**Hand-over note: rental firm visit**

The customer hires out winders, feeders and lifting axes. Its motors come back knocked about, overloaded and hosed down. It wants an industrial servo motor with a built-in holding brake, 3,000 a year.

**Ratings**
- 80 N m continuously at standstill, 150 N m peak, 2,000 rpm.
- Holds an 80 N m load with the power off.
- 2,000 N radial force at the middle of the shaft end. Bearings last 15,000 hours at full speed.

**Fit**
- Flange with the pilot and bolt circle of IEC 60072 FF215, form B5: 196 mm square, pilot 180 j6 by 4 mm, four 14 mm holes on a 215 mm circle.
- Smooth shaft end, 38 k6 by 80 mm, M12 centre thread.
- Cables aside, nothing may reach more than 620 mm behind the mounting face, 140 mm to either side of the shaft axis, 210 mm above it or 120 mm below.
- 50 kg at most; two people lift it.

**Supply**
- Their drives give 3 x 400 V, 40 A continuous and 80 A peak. Cabinets also have 24 V DC and fused 230 V. There is no cooling water.
- After a power cut the drive must still know the position, over 3,000 turns. It must also read the winding temperature, because hirers overload.

**Surroundings and service**
- Air up to 40 °C. The motor may sit on a hot gearbox, so don't count on losing heat through the mounting.
- IP65 for the motor's interior, IP54 for anything mounted outside it.
- Power and signal cables leave in whatever direction the site needs: at least 180° of choice, set by hand.
- The depot changes connectors, brake and position feedback with hand tools, without cutting or soldering a lead.

**Price**
They'll pay about €2,800. We need a works cost below €1,500.

## Design

**Where the heat goes**

The flange and shaft end are given, so the frame is 196 mm square and the open question is torque per kilogram. I start with a stator bore of 112 mm and 160 mm of core. At 80 N m the shear stress in the air gap is 80 / (2π × 0.056² × 0.16) = 25 kPa. The copper pays for it: twelve coils of 0.137 ohm at 16.5 A lose 12 × 16.5² × 0.137 = 450 W.

The bare body has about 0.3 m² of surface. In still air, at 12 W/m²K and a rise of 60 K, it sheds some 220 W, and the mounting may be too hot to help. Torque would fall to 80 × √(220/450) = 56 N m. Winning that back takes a core at least half as long again. That is 11 kg on 22 kg of iron, copper and magnet, and about 2 kg of housing and shaft. The motor would pass 50 kg and the extra magnets would eat the price. Water isn't available, so I blow air.

A radial blower on one side would stand about 100 mm off a body that already reaches 98 mm from the axis, against 140 allowed. An axial fan behind the motor costs only length. It is a bought 24 V DC outer-rotor unit, independent of the shaft, so it cools at standstill too. A 2 mm aluminium shroud guides its air past the rear of the body, up to 200 mm from the mounting face, with 8.5 mm free at each side, 8 mm below and wide channels at the corners. Its top is slotted for the connectors.

**Winding and iron**

Twelve separately wound teeth face ten poles. In a closed stator the wire must enter through the slot openings, and I'd expect about 42% copper in the slot. Winding each tooth in the open puts 37 turns of 1.8 mm wire, 94 mm², into 165 mm²: 57%. At 42% the loss would be about 610 W. One die cuts all the stator's sheets, from narrow strip.

The drive fixes the turns. With two pairs of coils in parallel per phase and 0.24 Wb linked, 33 A gives 1.5 × 5 × 0.24 × 33 × √2 = 84 N m, or about 80 after some saturation. The no-load voltage at 2,000 rpm is 308 V. Thirty turns would need 41 A, over the drive's 40. Forty-five would raise 375 V and leave almost nothing for the winding's own drop.

The stator's flux alternates at 167 Hz, where its skin depth in this steel is about 0.8 mm, and the teeth also ripple the rotor's, so both cores are stacks of 0.5 mm sheet, stamped, bonded and baked. Cogging repeats every 6°. The magnets therefore sit in four rows, each turned 1.5° from the last. They are glued to flats and banded with aramid, which leaves 0.6 mm of running clearance.

Moulded caps and folded polyester film insulate each tooth. At the rear, a moulded ring holds six copper links, a star bar and three phase bars. These are laser-cut from 1 mm sheet, so five outlines need no dies. Coil ends are welded into open forks, then epoxy fills everything and carries heat outward.

**A body true to the stator**

The housing is an aluminium extrusion 259 mm long. As a die casting, 1° of draft over that length would add 4.5 mm of wall to machine away. It goes onto the stator at 160 °C with 0.25 mm of interference. At 100 °C, 0.09 mm is left, or 0.09/180 × 70 GPa × 5/90 = 1.9 MPa at the thin wall. Even 1 MPa holds 980 N m at a friction of 0.12. The fit distorts the housing's ends, so their seats are finished after potting, from the stator's bore.

Front flange, rear shield and encoder cover are A380 die castings. At 3,000 a year the dies pay, since pockets and ribs come free and only seats, faces and holes are cut. Each mounting boss is 25 mm across. An M12 bolt at 43 kN presses it with 43,000 / 298 mm² = 144 MPa under a 24 mm washer, against a yield of 160.

**Shaft, bearings and brake**

The bearings stand 271.5 mm apart, and the radial force acts 62.5 mm ahead of the front one. That bearing carries 2,000 × 334 / 271.5 = 2,460 N, and 2,530 N with its share of the rotor. A 6209 rated at about 32 kN lasts (32/2.53)³ = 2,020 million turns, or 17,000 hours at 2,000 rpm. It is fixed both ways. The 6206 at the rear slides in its bore against a wave spring, because the aluminium body grows more than the shaft.

The C45 shaft has its highest nominal stress at the root of its 38 mm end. There, 80 N m of bending and 150 N m of torque combine to 28 MPa. Even the front circlip groove, at 22 MPa and four times that for its notch, stays below a fatigue strength of about 250.

The brake closes by spring when its 24 V fails. On a lifting axis a slip drops the load, and the usual test load for hanging axes is 1.3 × 80 = 104 N m. Springs of 2.3 kN would give only 94. Two linings under 2.9 kN, at a friction of 0.4 and a mean radius of 51 mm, give 118 N m; the brake is rated at 110. To release it, the magnet needs about 370 ampere-turns for its two gaps of 0.2 mm and perhaps 100 for its iron; the 35 W coil gives some 690 when hot. Behind the rear bearing it would be easier to reach, but the encoder would hang 50 mm further out. Inboard, it also nests 13 mm deep in the potted winding end. Its disc floats on a splined hub, and the disc's opening passes the rear bearing, so shield, brake and disc come off together and the bearing stays on the shaft.

The encoder, a bought multi-turn absolute unit good for 4,096 turns, sits on a taper. A thin ring of spring steel stops its case from turning but gives across the axis, so shaft runout loads its bearings only lightly.

**Leads that turn and come apart**

Both connectors swivel by hand. Their leads rise near the swivel axis through open grommets and lie in loops in the rear shield. The three phases end in lugs on a terminal block, earth in a lug on the shield, and brake and encoder in keyed plugs. A PT1000 between two coils plugs into the encoder, which passes its reading to the drive.

Set straight on the shield, the power connector would strike the signal one, which stands 11 mm higher than the other's underside, and the two cables couldn't both leave square to the same side. An 18 mm aluminium spacer lifts it clear. The connectors' axes then lie 18 + 59 − 27.5 = 49.5 mm apart in height, where plugs of up to 62 and 28 mm need 45. The lifted flange leaves the signal connector 210° of swivel.

O-rings close the housing joints, the cover, the spacer and both connectors, with a lip seal on the shaft. The retainer's screws reach the interior, so each has a bonded seal. Connector screws end in blind holes outside their O-rings.

Assembly runs from the wound and potted stator to the rotor, which goes in with the front flange. Then come brake hub, rear bearing, shield with brake, encoder, spacer, connectors and cover, and last the shroud with its fan. For service, four screws free the shroud rearward and four more open the cover.

**Against the hand-over note**

The motor can't be released until the customer has confirmed that the cabinets' 24 V supply is safely isolated from the mains and has a fused outlet with 45 / 24 = 1.9 A to spare for the fan, and that the drives read the encoder's RS-485 protocol and can switch 35 / 24 = 1.5 A for the brake.

- 80 and 150 N m, 2,000 rpm: torque met by calculation at 33 and 68 A, of 40 and 80. That the winding bears 80 N m continuously isn't shown: its temperature must be worked out, and tested with one phase at its 47 A peak, since the shroud overlaps only 15 mm of the core. Peak torque is available only up to about 1,800 rpm on 400 V. The customer must say whether that is enough; if not, 33 turns of 1.9 mm wire reach 2,000 at 76 A. Iron loss, up to 4.0 × (167/50)^1.5 × 11.8 kg = 290 W, lowers continuous torque at speed.
- Holding 80 N m: met by calculation, 110. The 104 N m for hanging axes takes a friction of 0.35, which the brake's maker must guarantee hot and worn. Holding torque, and release with a hot coil, are to be tested.
- Bearing life: met for fatigue, 17,000 h against 15,000. Grease life near 100 °C is to be tested.
- Flange and shaft end: met, with a pilot 180 j6 by 4 mm, four 14 mm holes on 215 mm, and a shaft end 38 k6 by 80 mm with M12.
- Room: met. The fan plug ends 554 mm behind the face, of 620 allowed. The power connector reaches 204 mm above the axis, of 210, and, however it is turned, at most 108 mm to the side, of 140. The shroud lies 108 mm below, of 120.
- Mass: met, estimated at 42 kg. Adding up the parts gives nearer 45, still below 50.
- Position over 3,000 turns and winding temperature: met by 4,096 turns and the PT1000, if the drives read the encoder.
- IP65 and IP54, at 40 °C: to be tested.
- Cable direction: met. The power cable has 270° of choice and the signal cable 210°, against 180°. Both can leave together anywhere in those 210°, from the rear round the signal connector's side to the front.
- Service without cutting leads: met for connectors. The encoder unplugs, but its taper locks itself and needs a jacking thread, which isn't in the model yet. The brake waits for that too, since it needs the rear shield off, which can't pass the encoder.
- Works cost: not costed; the parts and labour must be priced against €1,500 before release. The fan in place of more magnet, the shared tooth die, the castings, the extrusion and the die-free copper serve it.

Two weak spots remain. The fan plug stands proud where a careless hirer can hit it, and needs a guard that has still to be drawn. At 230 V it could give a shock when smashed, so the fan runs on 24 V DC. Its plate, drawn plain, must still be marked so, since the same kind of plug also serves mains. A smashed plug still stops the fan, and the drive must then cut the current by the winding temperature. The nylon fan guard must also keep its rocking frequency above the fan's speed, 45 Hz; I estimate 73 Hz with 1.1 kg of motor and impeller, the most that they may weigh, to be tested.

design.py (build123d, millimetres) builds the pieces and their assembly, and ends with product, the parts list, where each made piece names the folder of its shop programs. Its other words: bodies: what moves as one, the first standing still; joins: how the copies of a body hold; joints: a tree, each at 0 in the pose drawn; holds_by: the pair that keeps a setting, or hand, or load; cables: drawn only; order: each copy with the way it comes from, and how far; show: about six seconds of the product at work; stands: false if it is held, hung or bolted down; mounted: what a wall, door or bench holds; in_place: wound, tied or threaded where it sits; carries: the load of its use; yearly: how many are made in a year; spec: the ratings, loads, sizes and flows of such a product; drives: what moves each axis; tools: tool points with their payload. Part 1 of 3:

FILE: design.py
"""Fan-cooled synchronous servo motor: 196 mm frame, 12 teeth, 10 poles, 80 N m, 2000 rpm, with holding brake.

The pieces have z along the motor's axis, toward the shaft end, and y up. Places along the axis count from the flange face.
"""
import math
from functools import cache

from build123d import *


AXIS_HEIGHT = 108
HALF = 98  # half the frame's width
STOCK = 0.6  # on the machined faces of the die castings
LEAD_IN = 0.8
CLEARANCE = {3: 3.4, 4: 4.5, 5: 5.5, 6: 6.6, 8: 9}
PITCH = {3: 0.5, 4: 0.7, 5: 0.8, 6: 1, 8: 1.25, 12: 1.75}

# Front flange, form B5 to IEC 60072 FF215
FLANGE_T, FLANGE_WALL = 25, 4
FLANGE_CORNER = [(HALF, 94, 12), (84, 94, 1), (84, HALF, 1.5)]
PILOT_D, PILOT_H, PILOT_INNER_R = 180, 4, 86.2  # j6
MOUNT_CIRCLE, MOUNT_HOLE = 215, 14
FLANGE_RIBS, FLANGE_RIB, FLANGE_HUB_R, FLANGE_BOSS_D = 8, 2.5, 46, 10.5
FLANGE_RECESS, FLANGE_FLOOR, SEAL_BOSS_R = 6.5, 3, 34
MOUNT_BOSS_R = 12.5  # carries an M12 8.8 at 43 kN on its ISO 7089 washer
FLANGE_SLOT = [(91.3, 1.2, 1.4), (95.3, 1.2, 1.4), (95.3, 42, 2), (82.3, 41, 1.5), (89.5, 22, 40)]
FLANGE_POCKETS = [[(45, 95), (81, 95), (81, 82), (57, 67), (44, 76)],  # round each mounting boss
                  [(84, 91), (90, 91), (95, 86), (95, 61), (82, 61)],
                  [(78.5, 58), (74, 48), (61, 62.5), (72, 70), (78.5, 66)]]
SPIGOT_D, SPIGOT_L, SPIGOT_INNER_R = 180.5, 8, 86.5  # k6 on both shields, in H7 seats that are cut true to the fitted stator
RING_GROOVE_D, RING_GROOVE_W, RING_GROOVE_AT = 177.4, 2.7, 2.3  # for an O-ring 177 x 2
TIE_AT, TIE_GRIP, TIE_SEAT_D, TIE_THREAD, TIE_DRILL = (86, 51), 6, 15, 21.5, 25  # M8 shield screws
SEAL_D, SEAL_W, SEAL_LIP_D, SEAL_LIP_T = 62, 8, 56, 2  # DIN 3760
RETAINER_D, RETAINER_BORE, RETAINER_T, RETAINER_CIRCLE = 110, 76, 8, 98
RETAINER_SEAT_D, RETAINER_SEAT_DEPTH = 11, 7.5
RETAINER_GAP = 0.2  # to the hub, so that the screws squeeze the outer ring

# Bearings: bore, outside, width, ball
FRONT_BEARING, FRONT_BEARING_Z = (45, 85, 19, 12), -32
REAR_BEARING, REAR_BEARING_Z = (30, 62, 16, 9.5), -302
REAR_SEAT_D = REAR_BEARING[1] + 0.02  # G6: the outer ring slides
WAVE_OD, WAVE_ID, WAVE_T, WAVE_HIGH = 61.6, 52.3, 0.7, 2.8  # 5.5 high when free

# Housing
HOUSING_L, HOUSING_BORE, HOUSING_LAND_D = 259, 180, 178
HOUSING_CORNER = [(HALF, 40, 8), (93.5, 61, 2.5), (73, 61, 2), (64, 70, 1), (62.5, 71, 1.5),  # clears a 25 mm socket on each mounting bolt
                  (62, 94.5, 1.2), (60, 94.5, 0.5), (60, HALF, 0.5)]
HOUSING_VOID = [(31, 93.5, 1.6), (57.5, 93.5, 2), (58, 75.5, 2)]
SHIELD_Z = -FLANGE_T - HOUSING_L

# Stator
TEETH, STATOR_BORE, CORE_L, STACK_FRONT = 12, 112, 160, -54
SHRINK_FIT = 0.25  # the housing goes on at 160 C, and still grips by 0.09 at 100 C
STATOR_D = HOUSING_BORE + SHRINK_FIT
STATOR_SQUEEZE = 0.09  # each tooth is placed so far inward, so that its joints and the bore share that interference
LAMINATION = 0.5  # stamped from strip with bonding varnish, stacked and baked; the one at each end of a stack is drawn singly
TOOTH_PACK, ROTOR_PACK = 20, 10  # those between are bonded into packs of these lengths, each drawn as one body
STACK_L = CORE_L + 2 * LAMINATION
STACK_REAR, STACK_MID, CORE_FRONT = STACK_FRONT - STACK_L, STACK_FRONT - STACK_L / 2, STACK_FRONT - LAMINATION
TOOTH_ANGLE = 360 / TEETH
TOOTH_W, YOKE_X, SHOE_X, SHOE_ANGLE, SHOE_SLOPE, SHOE_BACK = 16, 79, 59.5, 13, 30, 5.8
TONGUE_AT, TONGUE_R, TONGUE_PLAY, WELD_GROOVE_R, NOTCH_X, NOTCH_W = 85.5, 2, 0.03, 0.8, 87, 8
LINER_T, LINER_R, LINER_SHOE_LEG, LINER_FLAP_X = 0.5, 0.5, 5.5, 57.5
LINER_LAP = 4  # beyond the iron, onto each cap: the shortest path from wire to earth
LINER_L = STACK_L + 2 * LINER_LAP
CAP_WALL, CAP_SADDLE, CAP_SADDLE_R, CAP_H, CAP_INNER_H, CAP_W, CAP_SHOE_LEG, CAP_LUG = 2.2, 6, 3, 19, 15, 38, 4.5, 3
COIL_X0, COIL_X1, COIL_GAP = 60.5, 78, 1.2
WIRE_D, WIRE_AT, WIRE_OUT = 1.8, (72, 11), 29.5
WINDING = "UuvVWwuUVvwW"  # phase of each tooth; a small letter is a coil connected the other way round
PAIRS = range(0, TEETH, 2)  # the coil on each of these teeth is in series with the next
CARRIER_R0, CARRIER_R1, CARRIER_WALL, CARRIER_COMB, CARRIER_H = 74.8, 89.8, 2.4, 2, 10.5
PEGS, PEG_AT, PEG_D, PEG_H, TAB_PLAY = 3, 81.5, 4.7, 3, 0.3
BAR_R0, BAR_R1, BAR_T, FILM_T, BAR_TAB_W = 80.5, 85.5, 1, 0.5, 5
FORK_TIP, FORK_SLOT, FORK_MOUTH = 69.8, WIRE_D, 4
FILM_D, FILM_BORE = 174.6, 154  # 4 mm of creepage from each bar and tab to the next bar, all under resin
TERMINAL_R, TERMINAL_W, TERMINAL_ANGLE = 74.5, 8, {"U": 60, "V": 90, "W": 120}
SENSOR_D, SENSOR_L, SENSOR_DEPTH, SENSOR_ANGLE = 4.5, 25, 8.5, 135  # in its sleeve, between two coils of one phase
SENSOR_AT = CARRIER_R0 - SENSOR_D / 2
CARRIER_Z = STACK_REAR - CAP_H
BAR_Z = {phase: CARRIER_Z - CARRIER_WALL - BAR_T - k * (BAR_T + FILM_T) for k, phase in enumerate("LNWVU")}  # links, star point, phases
SENSOR_Z = CARRIER_Z + SENSOR_DEPTH - SENSOR_L
RESIN_FRONT, RESIN_STEP, RESIN_REAR, RESIN_STEP_R = STACK_FRONT + CAP_H + 1, CARRIER_Z + 1.5, CARRIER_Z - CARRIER_H - 2.5, 67.5

# Rotor
POLES, ROWS, STAGGER = 10, 4, 1.5
CORE_FLAT, CORE_BORE, CORE_RIB = 50.5, 50, 1
CORE_WINDOW_X, CORE_SPOKE, CORE_WINDOW_R = (30, 42.5), 5, 3
MAGNET_W, MAGNET_R, BAND_T = 28, 55, 0.3
BALANCE_D, BALANCE_T, BALANCE_BORE = 104, 6, 49.97  # 0.09 tight, since 100 K take 0.06 of it
ROW_L = CORE_L / ROWS

# Shaft
SHAFT_END_D, SHAFT_END_L = 38.01, 80  # DIN 748, 38 k6 x 80
END_THREAD, END_DRILL = 28, 34  # DIN 332 M12
SEAL_TRACK_D, COLLAR_D, NECK_D, SHOULDER_D, STUB_D = 44.96, 56, 46, 37, 20
BEARING_FIT, CORE_FIT, BRAKE_FIT = 0.01, 0.06, -0.02  # k5; shrunk on; g6, keyed
FRONT_CLIP, BRAKE_CLIP, CORE_CLIP = (42.5, 6.7, 4.7), (37.5, 6, 4.4), (47, 6.9, 5.1)  # DIN 471 45, 40 and 50: groove, lug, width
CLIP_T, CLIP_GROOVE_W, CORE_CLIP_T, CORE_GROOVE_W = 1.75, 1.85, 2, 2.15
TAPER_D, TAPER_Z, TAPER_L, TAPER = 14, -309, 16, 0.1  # 1:10, for the encoder
TAIL_Z, TAIL_THREAD, TAIL_DRILL = TAPER_Z - TAPER_L, 12, 15
KEY_W, KEY_H, KEY_L, KEY_DEPTH = 12, 8, 25, 5  # DIN 6885 A

# Spring-applied brake. Its own spacers set the air gap, and its disc floats on the hub, so the shaft may grow.
BRAKE_D, BRAKE_L, BRAKE_BODY_L, BRAKE_GAP, BRAKE_BORE, BRAKE_HUB_L, BRAKE_CIRCLE = 132, 50, 31, 0.2, 40, 32, 96
BRAKE_COIL = [(43, 14), (57, 14), (57, 30), (43, 30)]
BRAKE_POT_BORE, BRAKE_THREAD = 68, 13
BRAKE_SEAT_D, BRAKE_RIMS, BRAKE_RIM_H, BRAKE_RIM_W, BRAKE_RIM_SPAN = BRAKE_D + 0.06, 3, 3, 4, 24  # arcs on the rear shield centre the pot
ARMATURE_T, DISC_T, DISC_D, LINING_BORE, PLATE_BORE = 7, 7, 116, 88, 76  # 2.9 kN on two linings at a friction of 0.4: 118 N m
SPACERS, SPACER_D, SPACER_AT = 3, 6, 62.5
HUB_D, SPLINE_TEETH, SPLINE_L, SPLINE_PLAY = 55, 22, 15, 0.02
SPLINE_FLANK = [(32.7, 3.9), (35.7, 2.2)]  # DIN 5480 72 x 3, wide enough to pass the rear bearing; straight flanks
BRAKE_SOCKET_AT, BRAKE_SOCKET_ANGLE, BRAKE_SOCKET_Z = 73, 105, -6
BRAKE_FRONT = SHIELD_Z + BRAKE_L
KEY_Z, BRAKE_CLIP_Z = BRAKE_FRONT - BRAKE_HUB_L / 2, BRAKE_FRONT - BRAKE_HUB_L

# Rear shield, from its joint face
SHIELD_L, SHIELD_WALL = 65, 4
SHIELD_CORNER = [*HOUSING_CORNER[:3], (64, 70, 3), (60, HALF, 1.5)]
BOX_HALF, BOX_BOTTOM, BOX_TOP, BOX_DRAFT = 58.7, -59.7, 99.2, 0.7
ROOM_HALF, ROOM_BOTTOM, ROOM_TOP, ROOM_DRAFT, ROOM_TOP_R, ROOM_BOTTOM_R = 54.5, -55.5, 94, 1.15, 3.5, 23
REAR_HUB_R, REAR_HUB_L, REAR_LIP_D = 34.5, 24, 50
REAR_SEAT_DEPTH = SHIELD_Z - REAR_BEARING_Z + WAVE_HIGH
WINDOW_R, WINDOW_W, WINDOW_SPAN = 73, 16, 68
SIDE_BOSS_W, SIDE_BOSS_L, SIDE_BOSS_H, SIDE_THREAD, SIDE_DRILL = 12, 22, 12, 14, 17
EARTH_AT, EARTH_BOSS_H, EARTH_THREAD, EARTH_DRILL = (44, 22), 19, 10.5, 13
ARM_AT, ARM_PITCH, ARM_BOSS_W, ARM_BOSS_H, ARM_THREAD, ARM_DRILL = 44, 12, 6.5, 26, 7, 9
BLOCK_SCREWS, BLOCK_BOSS_H, BLOCK_THREAD, BLOCK_DRILL = [(35, 46), (-35, 46)], 13, 9.1, 10.3
COVER_SCREWS = [(s * 63, y) for y in (76, -20) for s in (1, -1)]
COVER_BOSS_D, COVER_THREAD, COVER_DRILL, COVER_BOSS_CORE = 10, 10, 13, 22
PAD_HOLES = {4: (6.6, 7.7), 3: (5.3, 6.1)}  # thread and drill; blind, since they lie outside the O-rings

# Terminal block for the three phases, and the small keyed plugs
BLOCK_Y, BLOCK_PITCH, BLOCK_L, BLOCK_W, BLOCK_T, BLOCK_SEAT_H, BLOCK_H, BLOCK_WALL = 47, 17, 80, 15, 4, 11, 20, 1.5
LUG_T, LUG_RING_D, LUG_BARREL_D, LUG_BARREL_L, LUG_NECK, LUG_L, LUG_RISE = 1, 9.5, 5.6, 6.5, 7.5, 15.5, 12
PLUG_PITCH, PLUG_T, PLUG_IN, PLUG_PROUD, PLUG_GRIP = 2.5, 4.5, 6, 5, 0.04

# Encoder, its arm and cover
ENCODER_D, ENCODER_L, ENCODER_SHAFT_D, ENCODER_PAD, ENCODER_SCREW_Z = 58, 34, 20, 27, -27
ARM_T, ARM_BEND, ARM_BORE, ARM_D, ARM_H, LEAF_W, LEAF_X, LEAF_END, LEAF_RELIEF = 0.6, 2.4, 61, 76, 12, 20, 37.5, 4, 1
ARM_Z = SHIELD_Z - ARM_BOSS_H - ARM_H
ENCODER_Z = TAPER_Z - 1.5
SIGNAL_PLUG_AT, SENSOR_PLUG_AT = (0, -18), (0, 18)
COVER_T, COVER_LIP_H, COVER_LIP_W, COVER_PLAY, COVER_RIM, DOME_R, DOME_H = 4, 3, 2, 0.3, 4, 44, 20
COVER_GROOVE_AT, COVER_GROOVE_W, COVER_GROOVE_DEPTH = 1.6, 2.6, 1.55
COVER_Z = SHIELD_Z - SHIELD_L

# Connectors: places across and along the motor, screws and bases along and across it
POWER_AT, POWER_HOLE, POWER_SCREWS, POWER_BASE, POWER_BASE_H, POWER_FLANGE = (21, -316), 34, (42, 51), (56, 62), 25, 6.5
POWER_AXIS_H, POWER_TOP, POWER_NECK_D, POWER_NOSE_D, POWER_MOUTH, POWER_TIP, POWER_BACK = 59, 86, 46, 53, 73, 96, 59
POWER_LIFT = 18  # the spacer under the power connector, which turns above the signal one with both plugs in
SIGNAL_AT, SIGNAL_HOLE, SIGNAL_SCREWS, SIGNAL_BASE, SIGNAL_FLANGE = (-35, -316), 18, (30, 33), (56, 40), 5.5
SIGNAL_AXIS_H, SIGNAL_TOP, SIGNAL_NECK_D, SIGNAL_NOSE_D, SIGNAL_MOUTH, SIGNAL_TIP, SIGNAL_BACK = 27.5, 41, 30, 23, 35, 50, 27
NOSE_FLATS, NOSE_FLAT, NOSE_FLAT_ANGLE = 3, 0.03, 30  # their depth is a share of the diameter

# Shroud
SHROUD_FRONT, SHROUD_L, SHROUD_T, SHROUD_R = -200, 275, 2, 2
SHROUD_HALF, SHROUD_TOP, SHROUD_BEVEL = 108.5, 101, 32
FLOOR_W = 116  # welded in between the hood's lips
SLOT_W, SLOT_L, SLOT_R = 116, 147, 4
DISH_Z, DISH_D, DISH_H = -290, 44, 8
SIDE_FACE = SHROUD_HALF - DISH_H - SHROUD_T
BEVEL_SCREW_Z, BEVEL_R = -368, (SHROUD_HALF + SHROUD_TOP - SHROUD_BEVEL) / math.sqrt(2)
CLOSING_T, CLOSING_R, CLOSING_TAB_W, CLOSING_TAB_L, CLINCH_HOLE = 2.5, 2.5, 24, 24, 6.4
CLOSING_Z = COVER_Z - COVER_T

# Fan, from the rear face of the shroud's end plate
FAN_Y, FAN_Z = (SHROUD_TOP - AXIS_HEIGHT) / 2, -468
FAN_R, FAN_WALL, FAN_BARREL, FAN_L, FAN_DRAFT = 96.8, 2.5, 46, 69.5, 0.75
GUARD_HUB_R, GUARD_RINGS, GUARD_DEPTH, GUARD_SPOKES, GUARD_CHANNEL = 52, (62, 73, 84), 6.5, 6, 8
FAN_EAR_R, FAN_EAR_W, FAN_EAR_T, FAN_HUB_T, FAN_MOTOR_CIRCLE = 110, 20, 3, 3.5, 58
FAN_WEB = [(37, -49), (52, -41), (76, -35), (95, -33)]
FAN_BLADES, IMPELLER_R = 7, 91
PLUG_ANGLE, PLUG_SEAT_R, PLUG_SEAT_W, PLUG_Z = 120, 97.5, 35, -45
PLUG_SEAT_END, PLUG_GUSSET_Y, PLUG_GUSSET_Z = -66, 15, -36
PLUG_PLATE, PLUG_PLATE_T, PLUG_PLATE_SHIFT = (60, 72), 3, 6
PLUG_W, PLUG_BASE_H, PLUG_H, GLAND_D, GLAND_L = 39, 30, 40, 24, 20
LATCH_T, LATCH_W, LATCH_H = 2.5, 30, 20
PLUG_SCREWS, PLUG_CABLE_X, PLUG_CABLE_HOLE = [(x, y) for x in (8, -12) for y in (11, -11)], -9, 6
PLUG_PINS = [(0, 9), (0, -9), (-10, 0)]  # plus, minus, earth

ON_BASE = (Align.CENTER, Align.CENTER, Align.MIN)
HANGING = (Align.CENTER, Align.CENTER, Align.MAX)
OUTWARD = (Align.MIN, Align.CENTER)


def polar(r, angle):
    return r * math.cos(math.radians(angle)), r * math.sin(math.radians(angle))


def turned_by(point, angle):
    (x, y, *rest), (c, s) = point, polar(1, angle)
    return (x * c - y * s, x * s + y * c, *rest)


def slope(angle):
    return math.tan(math.radians(angle))


def four(x, y):
    return [(x, y), (-x, y), (-x, -y), (x, -y)]


def corners(pitch):
    return four(pitch[0] / 2, pitch[1] / 2)


def diagonals(circle):
    return four(*polar(circle / 2, 45))


def mirrored(points, sx, sy):
    return [(sx * x, sy * y, *r) for x, y, *r in points][:: sx * sy]


def all_round(corner):
    """A whole outline from its upper right corner."""
    return [p for sx, sy in four(1, 1) for p in mirrored(corner, sx, sy)]


def outline(points, plane=Plane.XY):
    """A sketch through corners (x, y) or (x, y, radius)."""
    with BuildSketch(plane) as sketch:
        Polygon(*[p[:2] for p in points], align=None)
        for x, y, *radius in points:
            if radius:
                fillet(sketch.vertices().sort_by_distance((x, y, 0))[0], radius[0])
    return sketch.sketch


def section(points):
    """A half section through corners (r, z), to be revolved about z."""
    return outline(points, Plane.XZ)


def to_axis(points):
    """A half section that is closed along the axis."""
    return section([(0, points[0][1]), *points, (0, points[-1][1])])


def level(z):
    return Plane.XY.offset(z)


def drafted(sketch, height, angle, end_radius=0):
    """A level sketch drawn out by height along z, with sides that lean in by angle and the far edges rounded."""
    solids = []
    for face in sketch.faces():
        prism = Solid.extrude(face, (0, 0, height))
        sides = prism.faces() - prism.faces().filter_by(Plane.XY)
        solid = prism.draft(sides, Plane(face.center(), z_dir=(0, 0, height)), angle)
        end = solid.faces().sort_by(Axis.Z, reverse=height < 0)[-1]
        solids.append(solid.fillet(end_radius, end.edges()) if end_radius else solid)
    return solids


def blind_thread(d, thread, drill):
    """The room of a blind tapped hole, from z = 0 down."""
    core = round(d - PITCH[d] + 0.01, 1) / 2
    with BuildPart() as room:
        revolve(to_axis([(d / 2, 0), (d / 2, -thread), (core, -thread), (core, -drill), (0.01, -drill - core * slope(20))]), Axis.Z)
    return room.part


def cast_boss(d, foot, top):
    """A drafted boss with a flared root, from z = -foot down to -top."""
    root = d / 2 + (top - foot) * slope(2.5)
    with BuildPart() as boss:
        revolve(to_axis([(root + 1.6, 1 - foot), (root + 1.6, -foot), (root, -foot, 1.5), (d / 2, -top, 0.5)]), Axis.Z)
    return boss.part


def core_pin(*steps, draft=2.5):
    """The tapered pin that cores a hole for the drill; each step is (drilled diameter, from z, to z)."""
    with BuildPart() as pin:
        revolve(to_axis([p for d, a, b in steps for p in ((d / 2 - 0.3, a), (d / 2 - 0.3 - abs(a - b) * slope(draft), b))]), Axis.Z)
    return pin.part


def spigot_line(face, way):
    """A shield's spigot as (r, z), from its end back to the joint face at z = face; it points along way."""
    r, end = SPIGOT_D / 2, face + way * SPIGOT_L
    return [(r - LEAD_IN, end), (r, end - way * LEAD_IN), (r, face)]


def ring_groove(face, way):
    a, b = face + way * RING_GROOVE_AT, face + way * (RING_GROOVE_AT + RING_GROOVE_W)
    return section([(RING_GROOVE_D / 2, a), (HALF, a), (HALF, b), (RING_GROOVE_D / 2, b)])


# ---------------------------------------------------------------- body

FLANGE_END = -FLANGE_T - SPIGOT_L
FRONT_SEAT_Z = FRONT_BEARING_Z + FRONT_BEARING[2]
PILOT_LINE = [(PILOT_D / 2 - LEAD_IN, PILOT_H), (PILOT_D / 2, PILOT_H - LEAD_IN), (PILOT_D / 2, 0)]
SEAL_LINE = [(SEAL_D / 2 + 0.4, 0), (SEAL_D / 2, -1), (SEAL_D / 2, -SEAL_W - 0.3), (SEAL_LIP_D / 2, -SEAL_W - 0.3)]
FRONT_SEAT_LINE = [(FRONT_BEARING[1] / 2 + 0.4, FLANGE_END), (FRONT_BEARING[1] / 2, FLANGE_END + 0.6), (FRONT_BEARING[1] / 2, FRONT_SEAT_Z),
                   (RETAINER_BORE / 2, FRONT_SEAT_Z), (RETAINER_BORE / 2, -SEAL_W - SEAL_LIP_T), (SEAL_LIP_D / 2, -SEAL_W - SEAL_LIP_T)]


@cache
def front_flange_casting():
    back, end, top = -FLANGE_T - STOCK, FLANGE_END - STOCK, PILOT_H + STOCK
    rim, seat, lip = PILOT_D / 2 + STOCK, FRONT_BEARING[1] / 2 - STOCK, SEAL_LIP_D / 2 - STOCK
    with BuildPart() as casting:
        add(drafted(outline(all_round(FLANGE_CORNER), level(back)), FLANGE_T + 2 * STOCK, 1))
        revolve(to_axis([(rim + 0.2, 0), (rim, top)]), Axis.Z)
        revolve(to_axis([(SEAL_BOSS_R, 0, 1), (SEAL_BOSS_R + 0.5, -FLANGE_RECESS, 1.5), (PILOT_INNER_R, -FLANGE_RECESS, 1.5), (PILOT_INNER_R + 0.8, top + 1)]),
                Axis.Z, mode=Mode.SUBTRACT)
        revolve(to_axis([(rim + 0.3, back), (rim, end)]), Axis.Z)
        with BuildSketch(level(end), mode=Mode.PRIVATE) as bays:  # between hub, ribs and rim
            Circle(SPIGOT_INNER_R)
            Circle(FLANGE_HUB_R, mode=Mode.SUBTRACT)
            with PolarLocations(0, FLANGE_RIBS, start_angle=180 / FLANGE_RIBS):
                Rectangle(HALF, FLANGE_RIB, align=OUTWARD, mode=Mode.SUBTRACT)
            with Locations(*diagonals(RETAINER_CIRCLE)):
                Circle(FLANGE_BOSS_D / 2, mode=Mode.SUBTRACT)
            fillet(bays.vertices(), 2)
        add(drafted(bays.sketch, -FLANGE_RECESS - FLANGE_WALL - end, 2, 1), mode=Mode.SUBTRACT)
        revolve(to_axis([(seat, end), (seat - 0.7, FRONT_SEAT_Z - STOCK, 1), (RETAINER_BORE / 2 - STOCK, FRONT_SEAT_Z - STOCK),
                         (RETAINER_BORE / 2 - 0.9, -SEAL_W - SEAL_LIP_T - STOCK, 1), (lip - 0.3, -SEAL_W - SEAL_LIP_T - STOCK), (lip, STOCK - SEAL_W),
                         (SEAL_D / 2 - 1, STOCK - SEAL_W, 1), (SEAL_D / 2 - 0.5, 0)]), Axis.Z, mode=Mode.SUBTRACT)
        for slot in (FLANGE_SLOT, [(y, x, r) for x, y, r in FLANGE_SLOT[::-1]]):  # the rim is cored from both sides, its corners from the front
            for sx, sy in four(1, 1):
                for z, way in ((STOCK, -1), (back, 1)):
                    add(drafted(outline(mirrored(slot, sx, sy), level(z)), way * (FLANGE_T - FLANGE_FLOOR) / 2 - 2.5, 2.5, 0.8), mode=Mode.SUBTRACT)
        with BuildSketch(level(STOCK), mode=Mode.PRIVATE) as pockets:
            add([outline(mirrored(pocket, sx, sy)) for pocket in FLANGE_POCKETS for sx, sy in four(1, 1)])
            with Locations(*diagonals(MOUNT_CIRCLE)):
                Circle(MOUNT_BOSS_R, mode=Mode.SUBTRACT)
            Circle(rim + 0.6, mode=Mode.SUBTRACT)
            fillet(pockets.vertices(), 1.8)
        add(drafted(pockets.sketch, FLANGE_FLOOR - FLANGE_T - STOCK, 2, 0.8), mode=Mode.SUBTRACT)
        for places, core in ((diagonals(MOUNT_CIRCLE), core_pin((MOUNT_HOLE, STOCK, back))),
                             (four(*TIE_AT), core_pin((TIE_SEAT_D, STOCK, TIE_GRIP + STOCK - FLANGE_T), (CLEARANCE[8], TIE_GRIP + STOCK - FLANGE_T, back))),
                             (diagonals(RETAINER_CIRCLE), core_pin((CLEARANCE[5], -FLANGE_RECESS, -FLANGE_RECESS - 11))),
                             (diagonals(RETAINER_CIRCLE), core_pin((CLEARANCE[5], end, end + 12)))):
            with Locations(*places):
                add(core, mode=Mode.SUBTRACT)
    return casting.part


def make_front_flange():
    far = 2 * HALF
    with BuildPart() as flange:
        add(front_flange_casting())
        revolve(section([(SEAL_LINE[0][0], PILOT_H), *PILOT_LINE, (far, 0), (far, -FLANGE_T), *spigot_line(-FLANGE_T, -1)[::-1],
                         *FRONT_SEAT_LINE, *SEAL_LINE[::-1]]), Axis.Z, mode=Mode.INTERSECT)  # all that is turned
        revolve(ring_groove(-FLANGE_T, -1), Axis.Z, mode=Mode.SUBTRACT)
        with Locations(*diagonals(MOUNT_CIRCLE)):
            Hole(MOUNT_HOLE / 2)
        with Locations(*four(*TIE_AT)):
            CounterBoreHole(CLEARANCE[8] / 2, TIE_SEAT_D / 2, FLANGE_T - TIE_GRIP)
        with Locations(*diagonals(RETAINER_CIRCLE)):
            CounterBoreHole(CLEARANCE[5] / 2, RETAINER_SEAT_D / 2, RETAINER_SEAT_DEPTH)
    return flange.part


STATOR_SHOULDER, RELIEF_D, RELIEF_W = STACK_FRONT + FLANGE_T, 180.8, 3
SHIELD_SEAT_LINE = [(SPIGOT_D / 2 + 0.6, 0), (SPIGOT_D / 2, -1.5), (SPIGOT_D / 2, -SPIGOT_L - 0.5)]
STATOR_SEAT_LINE = [(HOUSING_BORE / 2, STATOR_SHOULDER), (HOUSING_LAND_D / 2, STATOR_SHOULDER)]
HOUSING_FRONT_LINE = [*SHIELD_SEAT_LINE, (HOUSING_LAND_D / 2, SHIELD_SEAT_LINE[-1][1])]
HOUSING_REAR_LINE = [*[(r, -HOUSING_L - z) for r, z in SHIELD_SEAT_LINE], (HOUSING_BORE / 2, SPIGOT_L + 1 - HOUSING_L)]
HOUSING_VOIDS = [mirrored(HOUSING_VOID, sx, sy) for sx, sy in four(1, 1)]


def make_housing():
    with BuildPart() as housing:
        extrude(outline(all_round(HOUSING_CORNER)), -HOUSING_L)
        for void in HOUSING_VOIDS:
            extrude(outline(void), HOUSING_L, dir=(0, 0, -1), mode=Mode.SUBTRACT)
        revolve(to_axis(HOUSING_FRONT_LINE + (HOUSING_REAR_LINE + STATOR_SEAT_LINE)[::-1]), Axis.Z, mode=Mode.SUBTRACT)
        with Locations((0, 0, STATOR_SHOULDER)):
            Cylinder(RELIEF_D / 2, RELIEF_W, align=HANGING, mode=Mode.SUBTRACT)
        thread = blind_thread(8, TIE_THREAD, TIE_DRILL)
        with Locations(Location(), Location((0, 0, -HOUSING_L), (180, 0, 0))), Locations(*four(*TIE_AT)):
            add(thread, mode=Mode.SUBTRACT)
    return housing.part


def room_line(grow):
    """The mouth of the rear shield's wiring room, grown outward."""
    half = [(ROOM_HALF + grow, ROOM_BOTTOM - grow, ROOM_BOTTOM_R + grow), (ROOM_HALF + grow, ROOM_TOP + grow, ROOM_TOP_R + grow)]
    return half + mirrored(half, -1, 1)


def with_cover_ears(half, width):
    """The right half of an outline, mirrored and given an ear round each cover screw, on the parting plane."""
    with BuildSketch(level(STOCK)) as sketch:
        add(outline(half + mirrored(half, -1, 1)))
        for x, y in COVER_SCREWS[::2]:
            with Locations((0, y)):
                SlotCenterToCenter(2 * x, width)
            fillet([v for v in sketch.vertices() if math.dist((abs(v.X), abs(v.Y - y)), (half[0][0], width / 2)) < 0.01], 2)
    return sketch.sketch


REAR_SEAT_LINE = [(BRAKE_SEAT_D / 2 + 0.5, BRAKE_RIM_H), (BRAKE_SEAT_D / 2, BRAKE_RIM_H - 0.5), (BRAKE_SEAT_D / 2, 0),
                  (REAR_SEAT_D / 2 + 0.6, 0), (REAR_SEAT_D / 2, -1.5), (REAR_SEAT_D / 2, -REAR_SEAT_DEPTH),
                  (REAR_LIP_D / 2, -REAR_SEAT_DEPTH), (REAR_LIP_D / 2, -REAR_HUB_L - 1)]
PAD_PORTS = [(POWER_AT, POWER_HOLE, POWER_SCREWS, 4), (SIGNAL_AT, SIGNAL_HOLE, SIGNAL_SCREWS, 3)]
ARM_SCREWS = four(ARM_AT, ARM_PITCH / 2)
SPOT_FACES = [(four(*TIE_AT), TIE_GRIP, 18), (ARM_SCREWS, ARM_BOSS_H, 14), ([EARTH_AT], EARTH_BOSS_H, 12), (BLOCK_SCREWS, BLOCK_BOSS_H, 12)]
DEEP_THREADS = [(ARM_SCREWS, ARM_BOSS_H, 3, ARM_THREAD, ARM_DRILL), ([EARTH_AT], EARTH_BOSS_H, 5, EARTH_THREAD, EARTH_DRILL),
                (BLOCK_SCREWS, BLOCK_BOSS_H, 4, BLOCK_THREAD, BLOCK_DRILL)]
SIDE_MOUTHS = [Location((s * SIDE_FACE, 0, DISH_Z - SHIELD_Z), (0, s * 90, 0)) for s in (1, -1)]


def lead_window(z, grow=0):
    with BuildSketch(level(z)) as window:
        SlotArc(Edge.make_circle(WINDOW_R, start_angle=90 - WINDOW_SPAN / 2, end_angle=90 + WINDOW_SPAN / 2), WINDOW_W + 2 * grow)
    return window.sketch


def side_core():
    return core_pin((5.4, 1, 1 - SIDE_DRILL))


def pad_screws(at, pitch):
    """A connector's four screws, across the motor and along it from the shield's joint face."""
    return [(at[0] + x, at[1] - SHIELD_Z + z) for z, x in corners(pitch)]


@cache
def rear_shield_casting():
    end, top, rim = -SHIELD_L - STOCK, SPIGOT_L + STOCK, SPIGOT_D / 2 + STOCK
    seat, lip = REAR_BEARING[1] / 2 - STOCK, REAR_LIP_D / 2 - STOCK
    face = level(STOCK)
    box = [(BOX_HALF, BOX_BOTTOM, 27), (BOX_HALF, BOX_TOP, 6)]
    with BuildPart() as casting:
        add(drafted(outline(all_round(SHIELD_CORNER), face), -SHIELD_WALL - STOCK, 2))
        add(drafted(with_cover_ears(box, COVER_BOSS_D), end - STOCK, BOX_DRAFT))
        with BuildSketch(face, mode=Mode.PRIVATE) as side_bosses, GridLocations(2 * (SIDE_FACE + 1) - SIDE_BOSS_L, 0, 2, 1):
            RectangleRounded(SIDE_BOSS_L, SIDE_BOSS_W, 1)
        add(drafted(side_bosses.sketch, -SIDE_BOSS_H - STOCK, 1.5))
        with BuildSketch(face, mode=Mode.PRIVATE) as screw_seats, Locations(*four(*TIE_AT)):
            Circle(TIE_SEAT_D / 2 + 0.7)
        add(drafted(screw_seats.sketch, -TIE_GRIP - 2 * STOCK, 3))
        add(drafted(outline(room_line(0), level(end)), -SHIELD_WALL - end, ROOM_DRAFT, 1.5), mode=Mode.SUBTRACT)
        add(cast_boss(2 * REAR_HUB_R, SHIELD_WALL, REAR_HUB_L))
        with BuildSketch(face, mode=Mode.PRIVATE) as ribs:  # from the hub to the walls
            Rectangle(2 * ROOM_HALF + 2, 4.2)
            Rectangle(4.2, 1 - ROOM_BOTTOM, align=(Align.CENTER, Align.MAX))
        add(drafted(ribs.sketch, 3 - REAR_HUB_L, 2.5))
        with BuildSketch(face, mode=Mode.PRIVATE) as pad_ribs:  # under the connectors' screws
            for where, _, pitch, size in PAD_PORTS:
                with Locations(*{(x, HALF - 1) for x, _ in pad_screws(where, pitch)}):
                    RectangleRounded(size + 4.2, PAD_HOLES[size][1] + 1.8, 1.8, align=(Align.CENTER, Align.MAX))
            with Locations((-ROOM_HALF - 1.5, HALF - 1)):  # the outermost runs into the side wall
                Rectangle(4, PAD_HOLES[3][1] + 1.8, align=(Align.MIN, Align.MAX))
        add(drafted(pad_ribs.sketch, COVER_LIP_H + 3 - SHIELD_L, ROOM_DRAFT))
        with BuildSketch(level(-ARM_BOSS_H - STOCK), mode=Mode.PRIVATE) as arm_pads, GridLocations(2 * ARM_AT, 0, 2, 1):
            SlotCenterToCenter(ARM_PITCH, ARM_BOSS_W, rotation=90)
        add(drafted(arm_pads.sketch, ARM_BOSS_H, -2))
        block_boss, earth_boss = cast_boss(8, SHIELD_WALL, BLOCK_BOSS_H + STOCK), cast_boss(10, SHIELD_WALL, EARTH_BOSS_H + STOCK)
        with Locations(*BLOCK_SCREWS):
            add(block_boss)
        with Locations(EARTH_AT):
            add(earth_boss)
        revolve(section([(SPIGOT_INNER_R - 2.2, 0), (rim + 0.3, 0), (rim, top), (SPIGOT_INNER_R, top), (SPIGOT_INNER_R - 0.5, STOCK, 1),
                         (SPIGOT_INNER_R - 2.2, STOCK)]), Axis.Z)
        with BuildSketch(face, mode=Mode.PRIVATE) as brake_rims, PolarLocations(0, BRAKE_RIMS, start_angle=-90 - BRAKE_RIM_SPAN / 2):
            SlotArc(Edge.make_circle((BRAKE_SEAT_D + BRAKE_RIM_W) / 2 - STOCK - 0.2, start_angle=0, end_angle=BRAKE_RIM_SPAN), BRAKE_RIM_W)
        add(drafted(brake_rims.sketch, BRAKE_RIM_H - STOCK, 4))
        revolve(to_axis([(seat, STOCK), (seat - 0.9, STOCK - REAR_SEAT_DEPTH, 1), (lip, STOCK - REAR_SEAT_DEPTH), (lip - 0.4, -REAR_HUB_L)]),
                Axis.Z, mode=Mode.SUBTRACT)
        add(drafted(lead_window(STOCK), -SHIELD_WALL - STOCK, 4), mode=Mode.SUBTRACT)
        for places, core in ((four(*TIE_AT), core_pin((CLEARANCE[8], -TIE_GRIP - STOCK, STOCK))),
                             (COVER_SCREWS, core_pin((COVER_BOSS_D - 3.4, STOCK, -COVER_BOSS_CORE), draft=1.5)),
                             ([EARTH_AT], core_pin((4.5, -EARTH_BOSS_H - STOCK, EARTH_DRILL - EARTH_BOSS_H - 1))), (SIDE_MOUTHS, side_core())):
            with Locations(*places):
                add(core, mode=Mode.SUBTRACT)
        with Locations(face), Locations(*diagonals(BRAKE_CIRCLE)):  # the brake screws' holes stay as cast
            Cone(CLEARANCE[6] / 2 + 0.3, CLEARANCE[6] / 2, SHIELD_WALL + STOCK, align=HANGING, mode=Mode.SUBTRACT)
    return casting.part


def make_rear_shield():
    far = 2 * HALF
    with BuildPart() as shield:
        add(rear_shield_casting())
        revolve(section([(REAR_SEAT_LINE[0][0], SPIGOT_L), *spigot_line(0, 1), (far, 0), (far, -SHIELD_L),
                         (REAR_LIP_D / 2, -SHIELD_L), *REAR_SEAT_LINE[-2::-1]]), Axis.Z, mode=Mode.INTERSECT)  # all that is turned, and the rim
        revolve(ring_groove(0, 1), Axis.Z, mode=Mode.SUBTRACT)
        with Locations((0, HALF, 0)):  # connector pad and side bosses
            Box(2 * SIDE_FACE, 2 * far, far, align=(Align.CENTER, Align.MAX, Align.CENTER), mode=Mode.INTERSECT)
        for places, height, d in SPOT_FACES:
            with Locations(level(-height)), Locations(*places):
                Cylinder(d / 2, 1, align=HANGING, mode=Mode.SUBTRACT)
        with Locations(*four(*TIE_AT)):
            Hole(CLEARANCE[8] / 2)
        for places, height, *sizes in ((COVER_SCREWS, SHIELD_L, 4, COVER_THREAD, COVER_DRILL), *DEEP_THREADS):
            thread = blind_thread(*sizes)
            with Locations(*[Location((x, y, -height), (180, 0, 0)) for x, y in places]):
                add(thread, mode=Mode.SUBTRACT)
        thread = blind_thread(6, SIDE_THREAD, SIDE_DRILL)
        with Locations(*SIDE_MOUTHS):
            add(thread, mode=Mode.SUBTRACT)
        for where, hole, pitch, size in PAD_PORTS:
            with Locations(Location((where[0], HALF, where[1] - SHIELD_Z), (-90, 0, 0))):
                Hole(hole / 2, 2 * (HALF - ROOM_TOP))
            thread = blind_thread(size, *PAD_HOLES[size])
            with Locations(*[Location((x, HALF, z), (-90, 0, 0)) for x, z in pad_screws(where, pitch)]):
                add(thread, mode=Mode.SUBTRACT)
    return shield.part


def make_window_grommet():
    with BuildPart() as strip:  # edging strip, laid round the lead window
        extrude(lead_window(0, -0.33), -SHIELD_WALL)
        extrude(lead_window(-SHIELD_WALL, 1.5), -1)
        extrude(lead_window(0, -1.5), -SHIELD_WALL - 1, mode=Mode.SUBTRACT)
    return strip.part


@cache
def encoder_cover_casting():
    with BuildPart() as casting:
        add(drafted(with_cover_ears(room_line(COVER_RIM)[:2], COVER_BOSS_D), -COVER_T - STOCK, 2.5))
        add(drafted(outline(room_line(STOCK - COVER_PLAY), level(STOCK)), COVER_LIP_H - STOCK, 4))
        add(drafted(outline(room_line(-COVER_PLAY - COVER_LIP_W), level(COVER_LIP_H)), -COVER_LIP_H - 1, 5, 0.6), mode=Mode.SUBTRACT)
        revolve(to_axis([(DOME_R + 4, -2), (DOME_R + 4, -COVER_T), (DOME_R + 1.5, -COVER_T, 2), (DOME_R, -DOME_H, 7)]), Axis.Z)
        revolve(to_axis([(DOME_R + 4, 0), (DOME_R + 4, -1), (DOME_R - 1.3, -1, 5), (DOME_R - 2.8, 3 - DOME_H, 4)]), Axis.Z, mode=Mode.SUBTRACT)
    return casting.part


def cover_band(inner, outer):
    """The band between two lines round the wiring room's mouth."""
    a, b = outline(room_line(outer)), outline(room_line(inner))
    with BuildSketch() as band:
        add(a)
        add(b, mode=Mode.SUBTRACT)
    return band.sketch


def make_encoder_cover():
    with BuildPart() as cover:
        add(encoder_cover_casting())
        extrude(cover_band(-COVER_PLAY, 20), COVER_LIP_H, mode=Mode.SUBTRACT)  # joint face and lip
        extrude(cover_band(COVER_GROOVE_AT - COVER_GROOVE_W / 2, COVER_GROOVE_AT + COVER_GROOVE_W / 2), -COVER_GROOVE_DEPTH, mode=Mode.SUBTRACT)
        with Locations(*COVER_SCREWS):
            Hole(CLEARANCE[4] / 2)
    return cover.part


RETAINER_PILOT_R, RETAINER_PILOT_H = FRONT_BEARING[1] / 2 - 0.1, FRONT_BEARING_Z - FLANGE_END + RETAINER_GAP
RETAINER_LINE = [(RETAINER_PILOT_R - 0.3, RETAINER_PILOT_H), (RETAINER_PILOT_R, RETAINER_PILOT_H - 0.3), (RETAINER_PILOT_R, 0),
                 (RETAINER_D / 2 - 0.5, 0), (RETAINER_D / 2, -0.5), (RETAINER_D / 2, -RETAINER_T)]


def make_bearing_retainer():
    with BuildPart() as retainer:
        revolve(to_axis(RETAINER_LINE), Axis.Z)
        Hole(RETAINER_BORE / 2)
        with Locations(*diagonals(RETAINER_CIRCLE)):
            Hole(5 / 2)  # M5
    return retainer.part


# ---------------------------------------------------------------- stator

def on_shoe(along, off=0):
    """A place along the back of a tooth's shoe, and so far off it into the slot."""
    out, down = polar(1, SHOE_SLOPE)
    return SHOE_X - along * down + off * out, TOOTH_W / 2 + along * out + off * down


def slot_middle(x, short=0):
    """The place at x that is so far short of the slot's middle plane."""
    return x, x * slope(TOOTH_ANGLE / 2) - short / polar(1, TOOTH_ANGLE / 2)[0]


def tooth_outline():
    edge = TOOTH_ANGLE / 2
    half = [polar(STATOR_BORE / 2 - 1, SHOE_ANGLE), on_shoe(SHOE_BACK), (*on_shoe(0), 0.8), (YOKE_X, TOOTH_W / 2, 0.8), slot_middle(YOKE_X), polar(HALF, edge)]
    sector = outline(half + mirrored(half, 1, -1))
    with BuildSketch() as tooth:
        add(sector)
        Circle(STATOR_D / 2, mode=Mode.INTERSECT)
        Circle(STATOR_BORE / 2, mode=Mode.SUBTRACT)
        with Locations(polar(TONGUE_AT, edge)):
            Circle(TONGUE_R - TONGUE_PLAY)
        with Locations(polar(TONGUE_AT, -edge)):
            Circle(TONGUE_R, mode=Mode.SUBTRACT)
        with Locations(*[polar(STATOR_D / 2, s * edge) for s in (1, -1)]):  # the seam to the next tooth lies below the seat
            Circle(WELD_GROOVE_R, mode=Mode.SUBTRACT)
        with Locations((NOTCH_X, 0)):  # the winder grips here, and the caps' lugs sit in it
            RectangleRounded(NOTCH_W, NOTCH_W, 0.5, align=OUTWARD, mode=Mode.SUBTRACT)
    return tooth.sketch


def make_tooth_lamination():
    with BuildPart() as lamination:
        extrude(tooth_outline(), LAMINATION)
    return lamination.part


def make_tooth_pack():
    with BuildPart() as pack:
        extrude(tooth_outline(), TOOTH_PACK)
    return pack.part


def make_tooth_cap():
    """Saddle and walls are flush with the slot's iron, so that the liners run on over them."""
    back, w = HOUSING_LAND_D / 2 - 0.3, CAP_WALL
    shoe = [on_shoe(0), on_shoe(CAP_SHOE_LEG), on_shoe(CAP_SHOE_LEG, -w), on_shoe(w * slope(SHOE_SLOPE / 2), -w)]
    saddle = [(TOOTH_W / 2, 0), (TOOTH_W / 2 - 0.1, CAP_SADDLE, CAP_SADDLE_R)]
    floor = [(back, NOTCH_W / 2), (YOKE_X + 1, CAP_W / 2 - 3)]
    with BuildPart() as cap:
        with BuildSketch(), Locations((YOKE_X, 0)):
            Rectangle(w, CAP_W, align=OUTWARD)
        extrude(amount=CAP_H, taper=1)
        add(drafted(outline(shoe + mirrored(shoe, 1, -1)), CAP_INNER_H, 1))
        extrude(outline(saddle + mirrored(saddle, -1, 1), Plane.YZ.offset(SHOE_X - 1)), YOKE_X - SHOE_X + 2)  # the wire bends over it
        extrude(outline(floor + mirrored(floor, 1, -1)), w, taper=2)
        with BuildSketch(mode=Mode.PRIVATE) as hollow, Locations((SHOE_X + 0.5, 0)):
            RectangleRounded(YOKE_X - SHOE_X - 1, TOOTH_W - 2 * w, 1.5, align=OUTWARD)
        add(drafted(hollow.sketch, CAP_SADDLE - w, 2, 0.8), mode=Mode.SUBTRACT)
        with BuildSketch(mode=Mode.PRIVATE) as lug, Locations((NOTCH_X + 0.1, 0)):
            Rectangle(back - NOTCH_X - 0.2, NOTCH_W - 0.6, align=OUTWARD)
        add(drafted(lug.sketch, -CAP_LUG, 2))
    return cap.part


def liner_line(off):
    """The liner's course, so far off the iron: along shoe, flank and yoke, and back down the middle of the slot."""
    r, short = LINER_R + LINER_T - off, off + 0.03
    return [on_shoe(LINER_SHOE_LEG, off), (*on_shoe(off * slope((90 - SHOE_SLOPE) / 2), off), r), (YOKE_X - off, TOOTH_W / 2 + off, r),
            (*slot_middle(YOKE_X - off, short), r), slot_middle(LINER_FLAP_X + polar(off, TOOTH_ANGLE / 2)[1], short)]


def make_slot_liner():
    """Its flap stands open for winding, and is then laid over the coil to part it from the next one."""
    with BuildPart() as liner:
        extrude(outline(liner_line(0) + liner_line(LINER_T)[::-1]), LINER_L / 2, both=True)
    return liner.part


def coil_section(x, build):
    """The outline of a layer of wire that stands build off the tooth's insulation."""
    with BuildSketch(Plane.YZ.offset(x)) as layer:
        RectangleRounded(TOOTH_W + 2 * (LINER_T + build), STACK_L + 2 * (CAP_SADDLE + build), CAP_SADDLE - LINER_LAP + build)
    return layer.sketch


@cache
def coil_envelope():
    with BuildPart() as envelope:
        loft([coil_section(x, x * slope(TOOTH_ANGLE / 2) - COIL_GAP / 2 - TOOTH_W / 2 - LINER_T) for x in (COIL_X0, COIL_X1)], ruled=True)
        with Locations(*[(WIRE_AT[0], s * WIRE_AT[1], -STACK_L / 2) for s in (1, -1)]):  # its two ends
            Cylinder(WIRE_D / 2, WIRE_OUT, align=HANGING)
    return envelope.part


def make_coil():
    with BuildPart() as coil:  # 37 turns, drawn as one body
        add(coil_envelope())
        extrude(coil_section(COIL_X0 - 1, 0), COIL_X1 - COIL_X0 + 2, mode=Mode.SUBTRACT)
    return coil.part


def on_tooth(angle):
    return Rot(0, 0, angle) * Pos(-STATOR_SQUEEZE, 0, STACK_MID)


def make_potting():
    """Drawn in under vacuum round a mandrel: it fills the slots and buries the coil ends, the bars and their welds."""
    bore, land, seat = STATOR_BORE / 2, HOUSING_LAND_D / 2 - 0.02, HOUSING_BORE / 2 - 0.02
    coil, cap, liner, ring = coil_envelope(), make_tooth_cap(), make_slot_liner(), make_phase_ring()
    bars = [Pos(0, 0, BAR_Z[phase]) * phase_bar(phase) for phase in TERMINAL_ANGLE] + [Pos(0, 0, BAR_Z["N"]) * make_star_bar()]
    bars += [Pos(0, 0, BAR_Z["L"]) * Rot(0, 0, coil_end(k, -1)) * make_coil_link() for k in PAIRS]
    with BuildPart() as iron:
        extrude(tooth_outline(), STACK_L / 2, both=True)
        with Locations((YOKE_X, 0)):  # the thin fillings of the yoke's grooves and between the flaps are left out
            Box(HALF - YOKE_X, HALF / 2, STACK_L, align=(Align.MIN, Align.CENTER, Align.CENTER))
    with BuildPart() as potting:
        revolve(section([(bore, RESIN_FRONT, 1), (land, RESIN_FRONT), (land, STACK_MID), (seat, STACK_MID), (seat, RESIN_REAR),
                         (RESIN_STEP_R + 0.3, RESIN_REAR), (RESIN_STEP_R, RESIN_STEP), (bore, RESIN_STEP)]), Axis.Z)
        with Locations(*[on_tooth(k * TOOTH_ANGLE) for k in range(TEETH)]):
            add(iron.part, mode=Mode.SUBTRACT)
            add(coil, mode=Mode.SUBTRACT)
            with Locations(Rot(), Rot(180, 0, 0)):
                add(liner, mode=Mode.SUBTRACT)
                add(Pos(0, 0, STACK_L / 2) * cap, mode=Mode.SUBTRACT)
        with Locations(level(STACK_MID)), PolarLocations(math.hypot(*slot_middle(COIL_X0 - 1)), TEETH, start_angle=TOOTH_ANGLE / 2):
            Box(YOKE_X - COIL_X0 + 2, COIL_GAP + 0.1, LINER_L, align=(Align.MIN, Align.CENTER, Align.CENTER), mode=Mode.SUBTRACT)
        add(Pos(0, 0, CARRIER_Z) * ring, mode=Mode.SUBTRACT)
        revolve(section([(CARRIER_R0 + 1, CARRIER_Z), (HALF, CARRIER_Z), (HALF, BAR_Z["U"]), (CARRIER_R0 + 1, BAR_Z["U"])]), Axis.Z, mode=Mode.SUBTRACT)
        add(bars, mode=Mode.SUBTRACT)
        for phase, angle in TERMINAL_ANGLE.items():
            with Locations((*polar(TERMINAL_R, angle), BAR_Z[phase])):
                Cylinder(LEAD_D[phase] / 2, CARRIER_H, align=HANGING, mode=Mode.SUBTRACT)
        with Locations((*polar(SENSOR_AT, SENSOR_ANGLE), SENSOR_Z)):
            Cylinder(SENSOR_D / 2 + 0.02, SENSOR_L, align=ON_BASE, mode=Mode.SUBTRACT)
        add(potting.solids().sort_by(SortBy.VOLUME)[-1], mode=Mode.REPLACE)
    return potting.part


def make_temperature_sensor():
    """Two closed sleeves, one over the other, run from its tip to outside the resin: reinforced insulation to IEC 61800-5-1."""
    with BuildPart() as sensor:
        Cylinder(SENSOR_D / 2, SENSOR_L, align=ON_BASE)
    return sensor.part


def coil_end(tooth, way):
    """The angle of a coil's start (way 1) or finish (way -1)."""
    side = math.degrees(math.atan2(WIRE_AT[1], WIRE_AT[0]))
    return tooth * TOOTH_ANGLE + way * (side if WINDING[tooth].isupper() else -side)

def make_phase_ring():
    """A trough whose inner wall is a comb that centres and clocks each bar by its tabs; the pegs stand between the rear caps."""
    inner, outer, w = CARRIER_R0 + CARRIER_COMB, CARRIER_R1 - CARRIER_WALL, CARRIER_WALL
    tabs = [(coil_end(k, end), BAR_TAB_W) for k in range(TEETH) for end in (1, -1)] + [(angle, TERMINAL_W) for angle in TERMINAL_ANGLE.values()]
    with BuildPart() as ring:
        revolve(section([(CARRIER_R0, 0), (CARRIER_R1, 0), (CARRIER_R1 - 0.2, -CARRIER_H, 0.5), (outer + 0.2, -CARRIER_H, 0.5), (outer, -w, 0.5),
                         (inner, -w, 0.5), (inner - 0.2, -CARRIER_H, 0.5), (CARRIER_R0 + 0.2, -CARRIER_H, 0.5)]), Axis.Z)
        with BuildSketch(level(-w), mode=Mode.PRIVATE) as gaps:
            for angle, width in tabs:
                with Locations(polar(inner, angle)):
                    Rectangle(3 * CARRIER_COMB, width + TAB_PLAY, rotation=angle)
        add(drafted(gaps.sketch, -CARRIER_H, -1), mode=Mode.SUBTRACT)
        with PolarLocations(PEG_AT, PEGS, start_angle=TOOTH_ANGLE / 2):
            Cone(PEG_D / 2, PEG_D / 2 - 0.6, PEG_H, align=ON_BASE)
    return ring.part


def bus_bar(tabs, terminal=None, closed=True):
    """A copper ring, or an arc from tab to tab, with an open fork that each coil end is bent into."""
    wire_r, middle = math.hypot(*WIRE_AT) - STATOR_SQUEEZE, (BAR_R0 + BAR_R1) / 2
    prong = [(middle, BAR_TAB_W / 2), (FORK_TIP, BAR_TAB_W / 2), (FORK_TIP, FORK_MOUTH / 2), (wire_r - 1, FORK_SLOT / 2), (wire_r, FORK_SLOT / 2)]
    with BuildSketch() as fork:
        add(outline(prong + mirrored(prong, 1, -1)))
        with Locations((wire_r, 0)):
            Circle(FORK_SLOT / 2, mode=Mode.SUBTRACT)
    with BuildPart() as bar:
        with BuildSketch():
            if closed:
                Circle(BAR_R1)
                Circle(BAR_R0, mode=Mode.SUBTRACT)
            else:
                SlotArc(Edge.make_circle(middle, start_angle=tabs[0] - 1, end_angle=tabs[-1] + 1), BAR_R1 - BAR_R0)
            for angle in tabs:
                add(fork.sketch, rotation=angle)
            if terminal:  # the phase lead is welded onto this tab
                with Locations(polar((TERMINAL_R + BAR_R0) / 2, terminal)):
                    SlotCenterToCenter(BAR_R0 - TERMINAL_R, TERMINAL_W, rotation=terminal)
        extrude(amount=BAR_T)
    return bar.part


def phase_bar(phase):
    return bus_bar([coil_end(k, 1) for k in PAIRS if WINDING[k].upper() == phase], TERMINAL_ANGLE[phase])


def make_bus_bar_u():
    return phase_bar("U")


def make_bus_bar_v():
    return phase_bar("V")


def make_bus_bar_w():
    return phase_bar("W")


def make_star_bar():
    return bus_bar([coil_end(k + 1, -1) for k in PAIRS])


def make_coil_link():
    return bus_bar([0, TOOTH_ANGLE], closed=False)


def make_bar_insulator():
    with BuildPart() as film:
        Cylinder(FILM_D / 2, FILM_T, align=ON_BASE)
        Hole(FILM_BORE / 2)
    return film.part


# ---------------------------------------------------------------- rotor

COLLAR_REAR, CORE_CLIP_Z = STACK_FRONT + BALANCE_T, STACK_REAR - BALANCE_T
CORE_SEAT_END = CORE_CLIP_Z - 9
# The steps from each end toward the collar: diameter, where it starts, where it ends, length of its lead-in
SHAFT_FRONT_STEPS = [(SHAFT_END_D, SHAFT_END_L, 0, 1), (SEAL_TRACK_D, 0, FRONT_SEAT_Z + 1, 2),
                     (FRONT_BEARING[0] + BEARING_FIT, FRONT_SEAT_Z + 1, FRONT_BEARING_Z, 0), (COLLAR_D, FRONT_BEARING_Z, COLLAR_REAR, 0.8)]
SHAFT_REAR_STEPS = [(STUB_D, TAPER_Z, REAR_BEARING_Z - 2, 0.8), (REAR_BEARING[0] + BEARING_FIT, REAR_BEARING_Z - 2, REAR_BEARING_Z + REAR_BEARING[2], 1.5),
                    (SHOULDER_D, REAR_BEARING_Z + REAR_BEARING[2], BRAKE_CLIP_Z - 7, 0.8), (BRAKE_BORE + BRAKE_FIT, BRAKE_CLIP_Z - 7, BRAKE_FRONT, 1.2),
                    (NECK_D, BRAKE_FRONT, CORE_SEAT_END, 0.8), (CORE_BORE + CORE_FIT, CORE_SEAT_END, COLLAR_REAR, 2)]
TAPER_LINE = [((TAPER_D - TAPER * TAPER_L) / 2, TAIL_Z), (TAPER_D / 2, TAPER_Z)]
CENTRES = [(15, SHAFT_END_L, -1), (7, TAIL_Z, 1)]
CLIP_GROOVES = [(FRONT_CLIP[0], FRONT_SEAT_Z, CLIP_GROOVE_W), (BRAKE_CLIP[0], BRAKE_CLIP_Z - CLIP_GROOVE_W, CLIP_GROOVE_W),
                (CORE_CLIP[0], CORE_CLIP_Z - CORE_GROOVE_W, CORE_GROOVE_W)]


def stepped(steps):
    line = []
    for d, start, end, lead in steps:
        line += [(d / 2 - LEAD_IN, start), (d / 2, start + math.copysign(lead, end - start))] if lead else [(d / 2, start)]
        line.append((d / 2, end))
    return line


def keyway_outline():
    with BuildSketch(Plane((0, BRAKE_BORE / 2 - KEY_DEPTH, KEY_Z), x_dir=(0, 0, 1), z_dir=(0, 1, 0))) as keyway:
        SlotOverall(KEY_L, KEY_W)
    return keyway.sketch


def make_shaft():
    with BuildPart() as shaft:
        revolve(to_axis(stepped(SHAFT_FRONT_STEPS) + (TAPER_LINE + stepped(SHAFT_REAR_STEPS))[::-1]), Axis.Z)
        for d, z, width in CLIP_GROOVES:
            revolve(section([(d / 2, z), (d, z), (d, z + width), (d / 2, z + width)]), Axis.Z, mode=Mode.SUBTRACT)
        extrude(keyway_outline(), KEY_H, mode=Mode.SUBTRACT)
        add(Pos(0, 0, SHAFT_END_L) * blind_thread(12, END_THREAD, END_DRILL), mode=Mode.SUBTRACT)
        add(Pos(0, 0, TAIL_Z) * Rot(180, 0, 0) * blind_thread(5, TAIL_THREAD, TAIL_DRILL), mode=Mode.SUBTRACT)
        for d, z, way in CENTRES:  # 60 degree centres
            revolve(section([(0, z), (d / 2, z), (0, z + way * d / 2 * slope(60))]), Axis.Z, mode=Mode.SUBTRACT)
    return shaft.part


def rotor_outline(bore):
    pole, edge = 360 / POLES, MAGNET_W / 2 + 0.3
    seat = [(CORE_FLAT + CORE_RIB, -edge), (CORE_FLAT, -edge), (CORE_FLAT, edge), (CORE_FLAT + CORE_RIB, edge)]
    side = [(x, x * slope(pole / 2) - CORE_SPOKE / 2 / polar(1, pole / 2)[0], CORE_WINDOW_R) for x in CORE_WINDOW_X[::-1]]
    rim, window = outline([turned_by(p, k * pole) for k in range(POLES) for p in seat]), outline(side + mirrored(side, 1, -1))
    with BuildSketch() as lamination:
        add(rim)
        with PolarLocations(0, POLES):
            add(window, mode=Mode.SUBTRACT)
        Circle(bore / 2, mode=Mode.SUBTRACT)
    return lamination.sketch


def make_rotor_lamination():
    with BuildPart() as lamination:
        extrude(rotor_outline(CORE_BORE), LAMINATION)
    return lamination.part


def make_rotor_pack():
    with BuildPart() as pack:
        extrude(rotor_outline(CORE_BORE), ROTOR_PACK)
    return pack.part


def make_magnet():
    with BuildPart() as magnet:
        with BuildSketch():
            Rectangle(MAGNET_W, MAGNET_W, align=OUTWARD)
            with Locations((-CORE_FLAT, 0)):
                Circle(MAGNET_R, mode=Mode.INTERSECT)
        extrude(amount=ROW_L / 2 - 0.1, both=True)
    return magnet.part
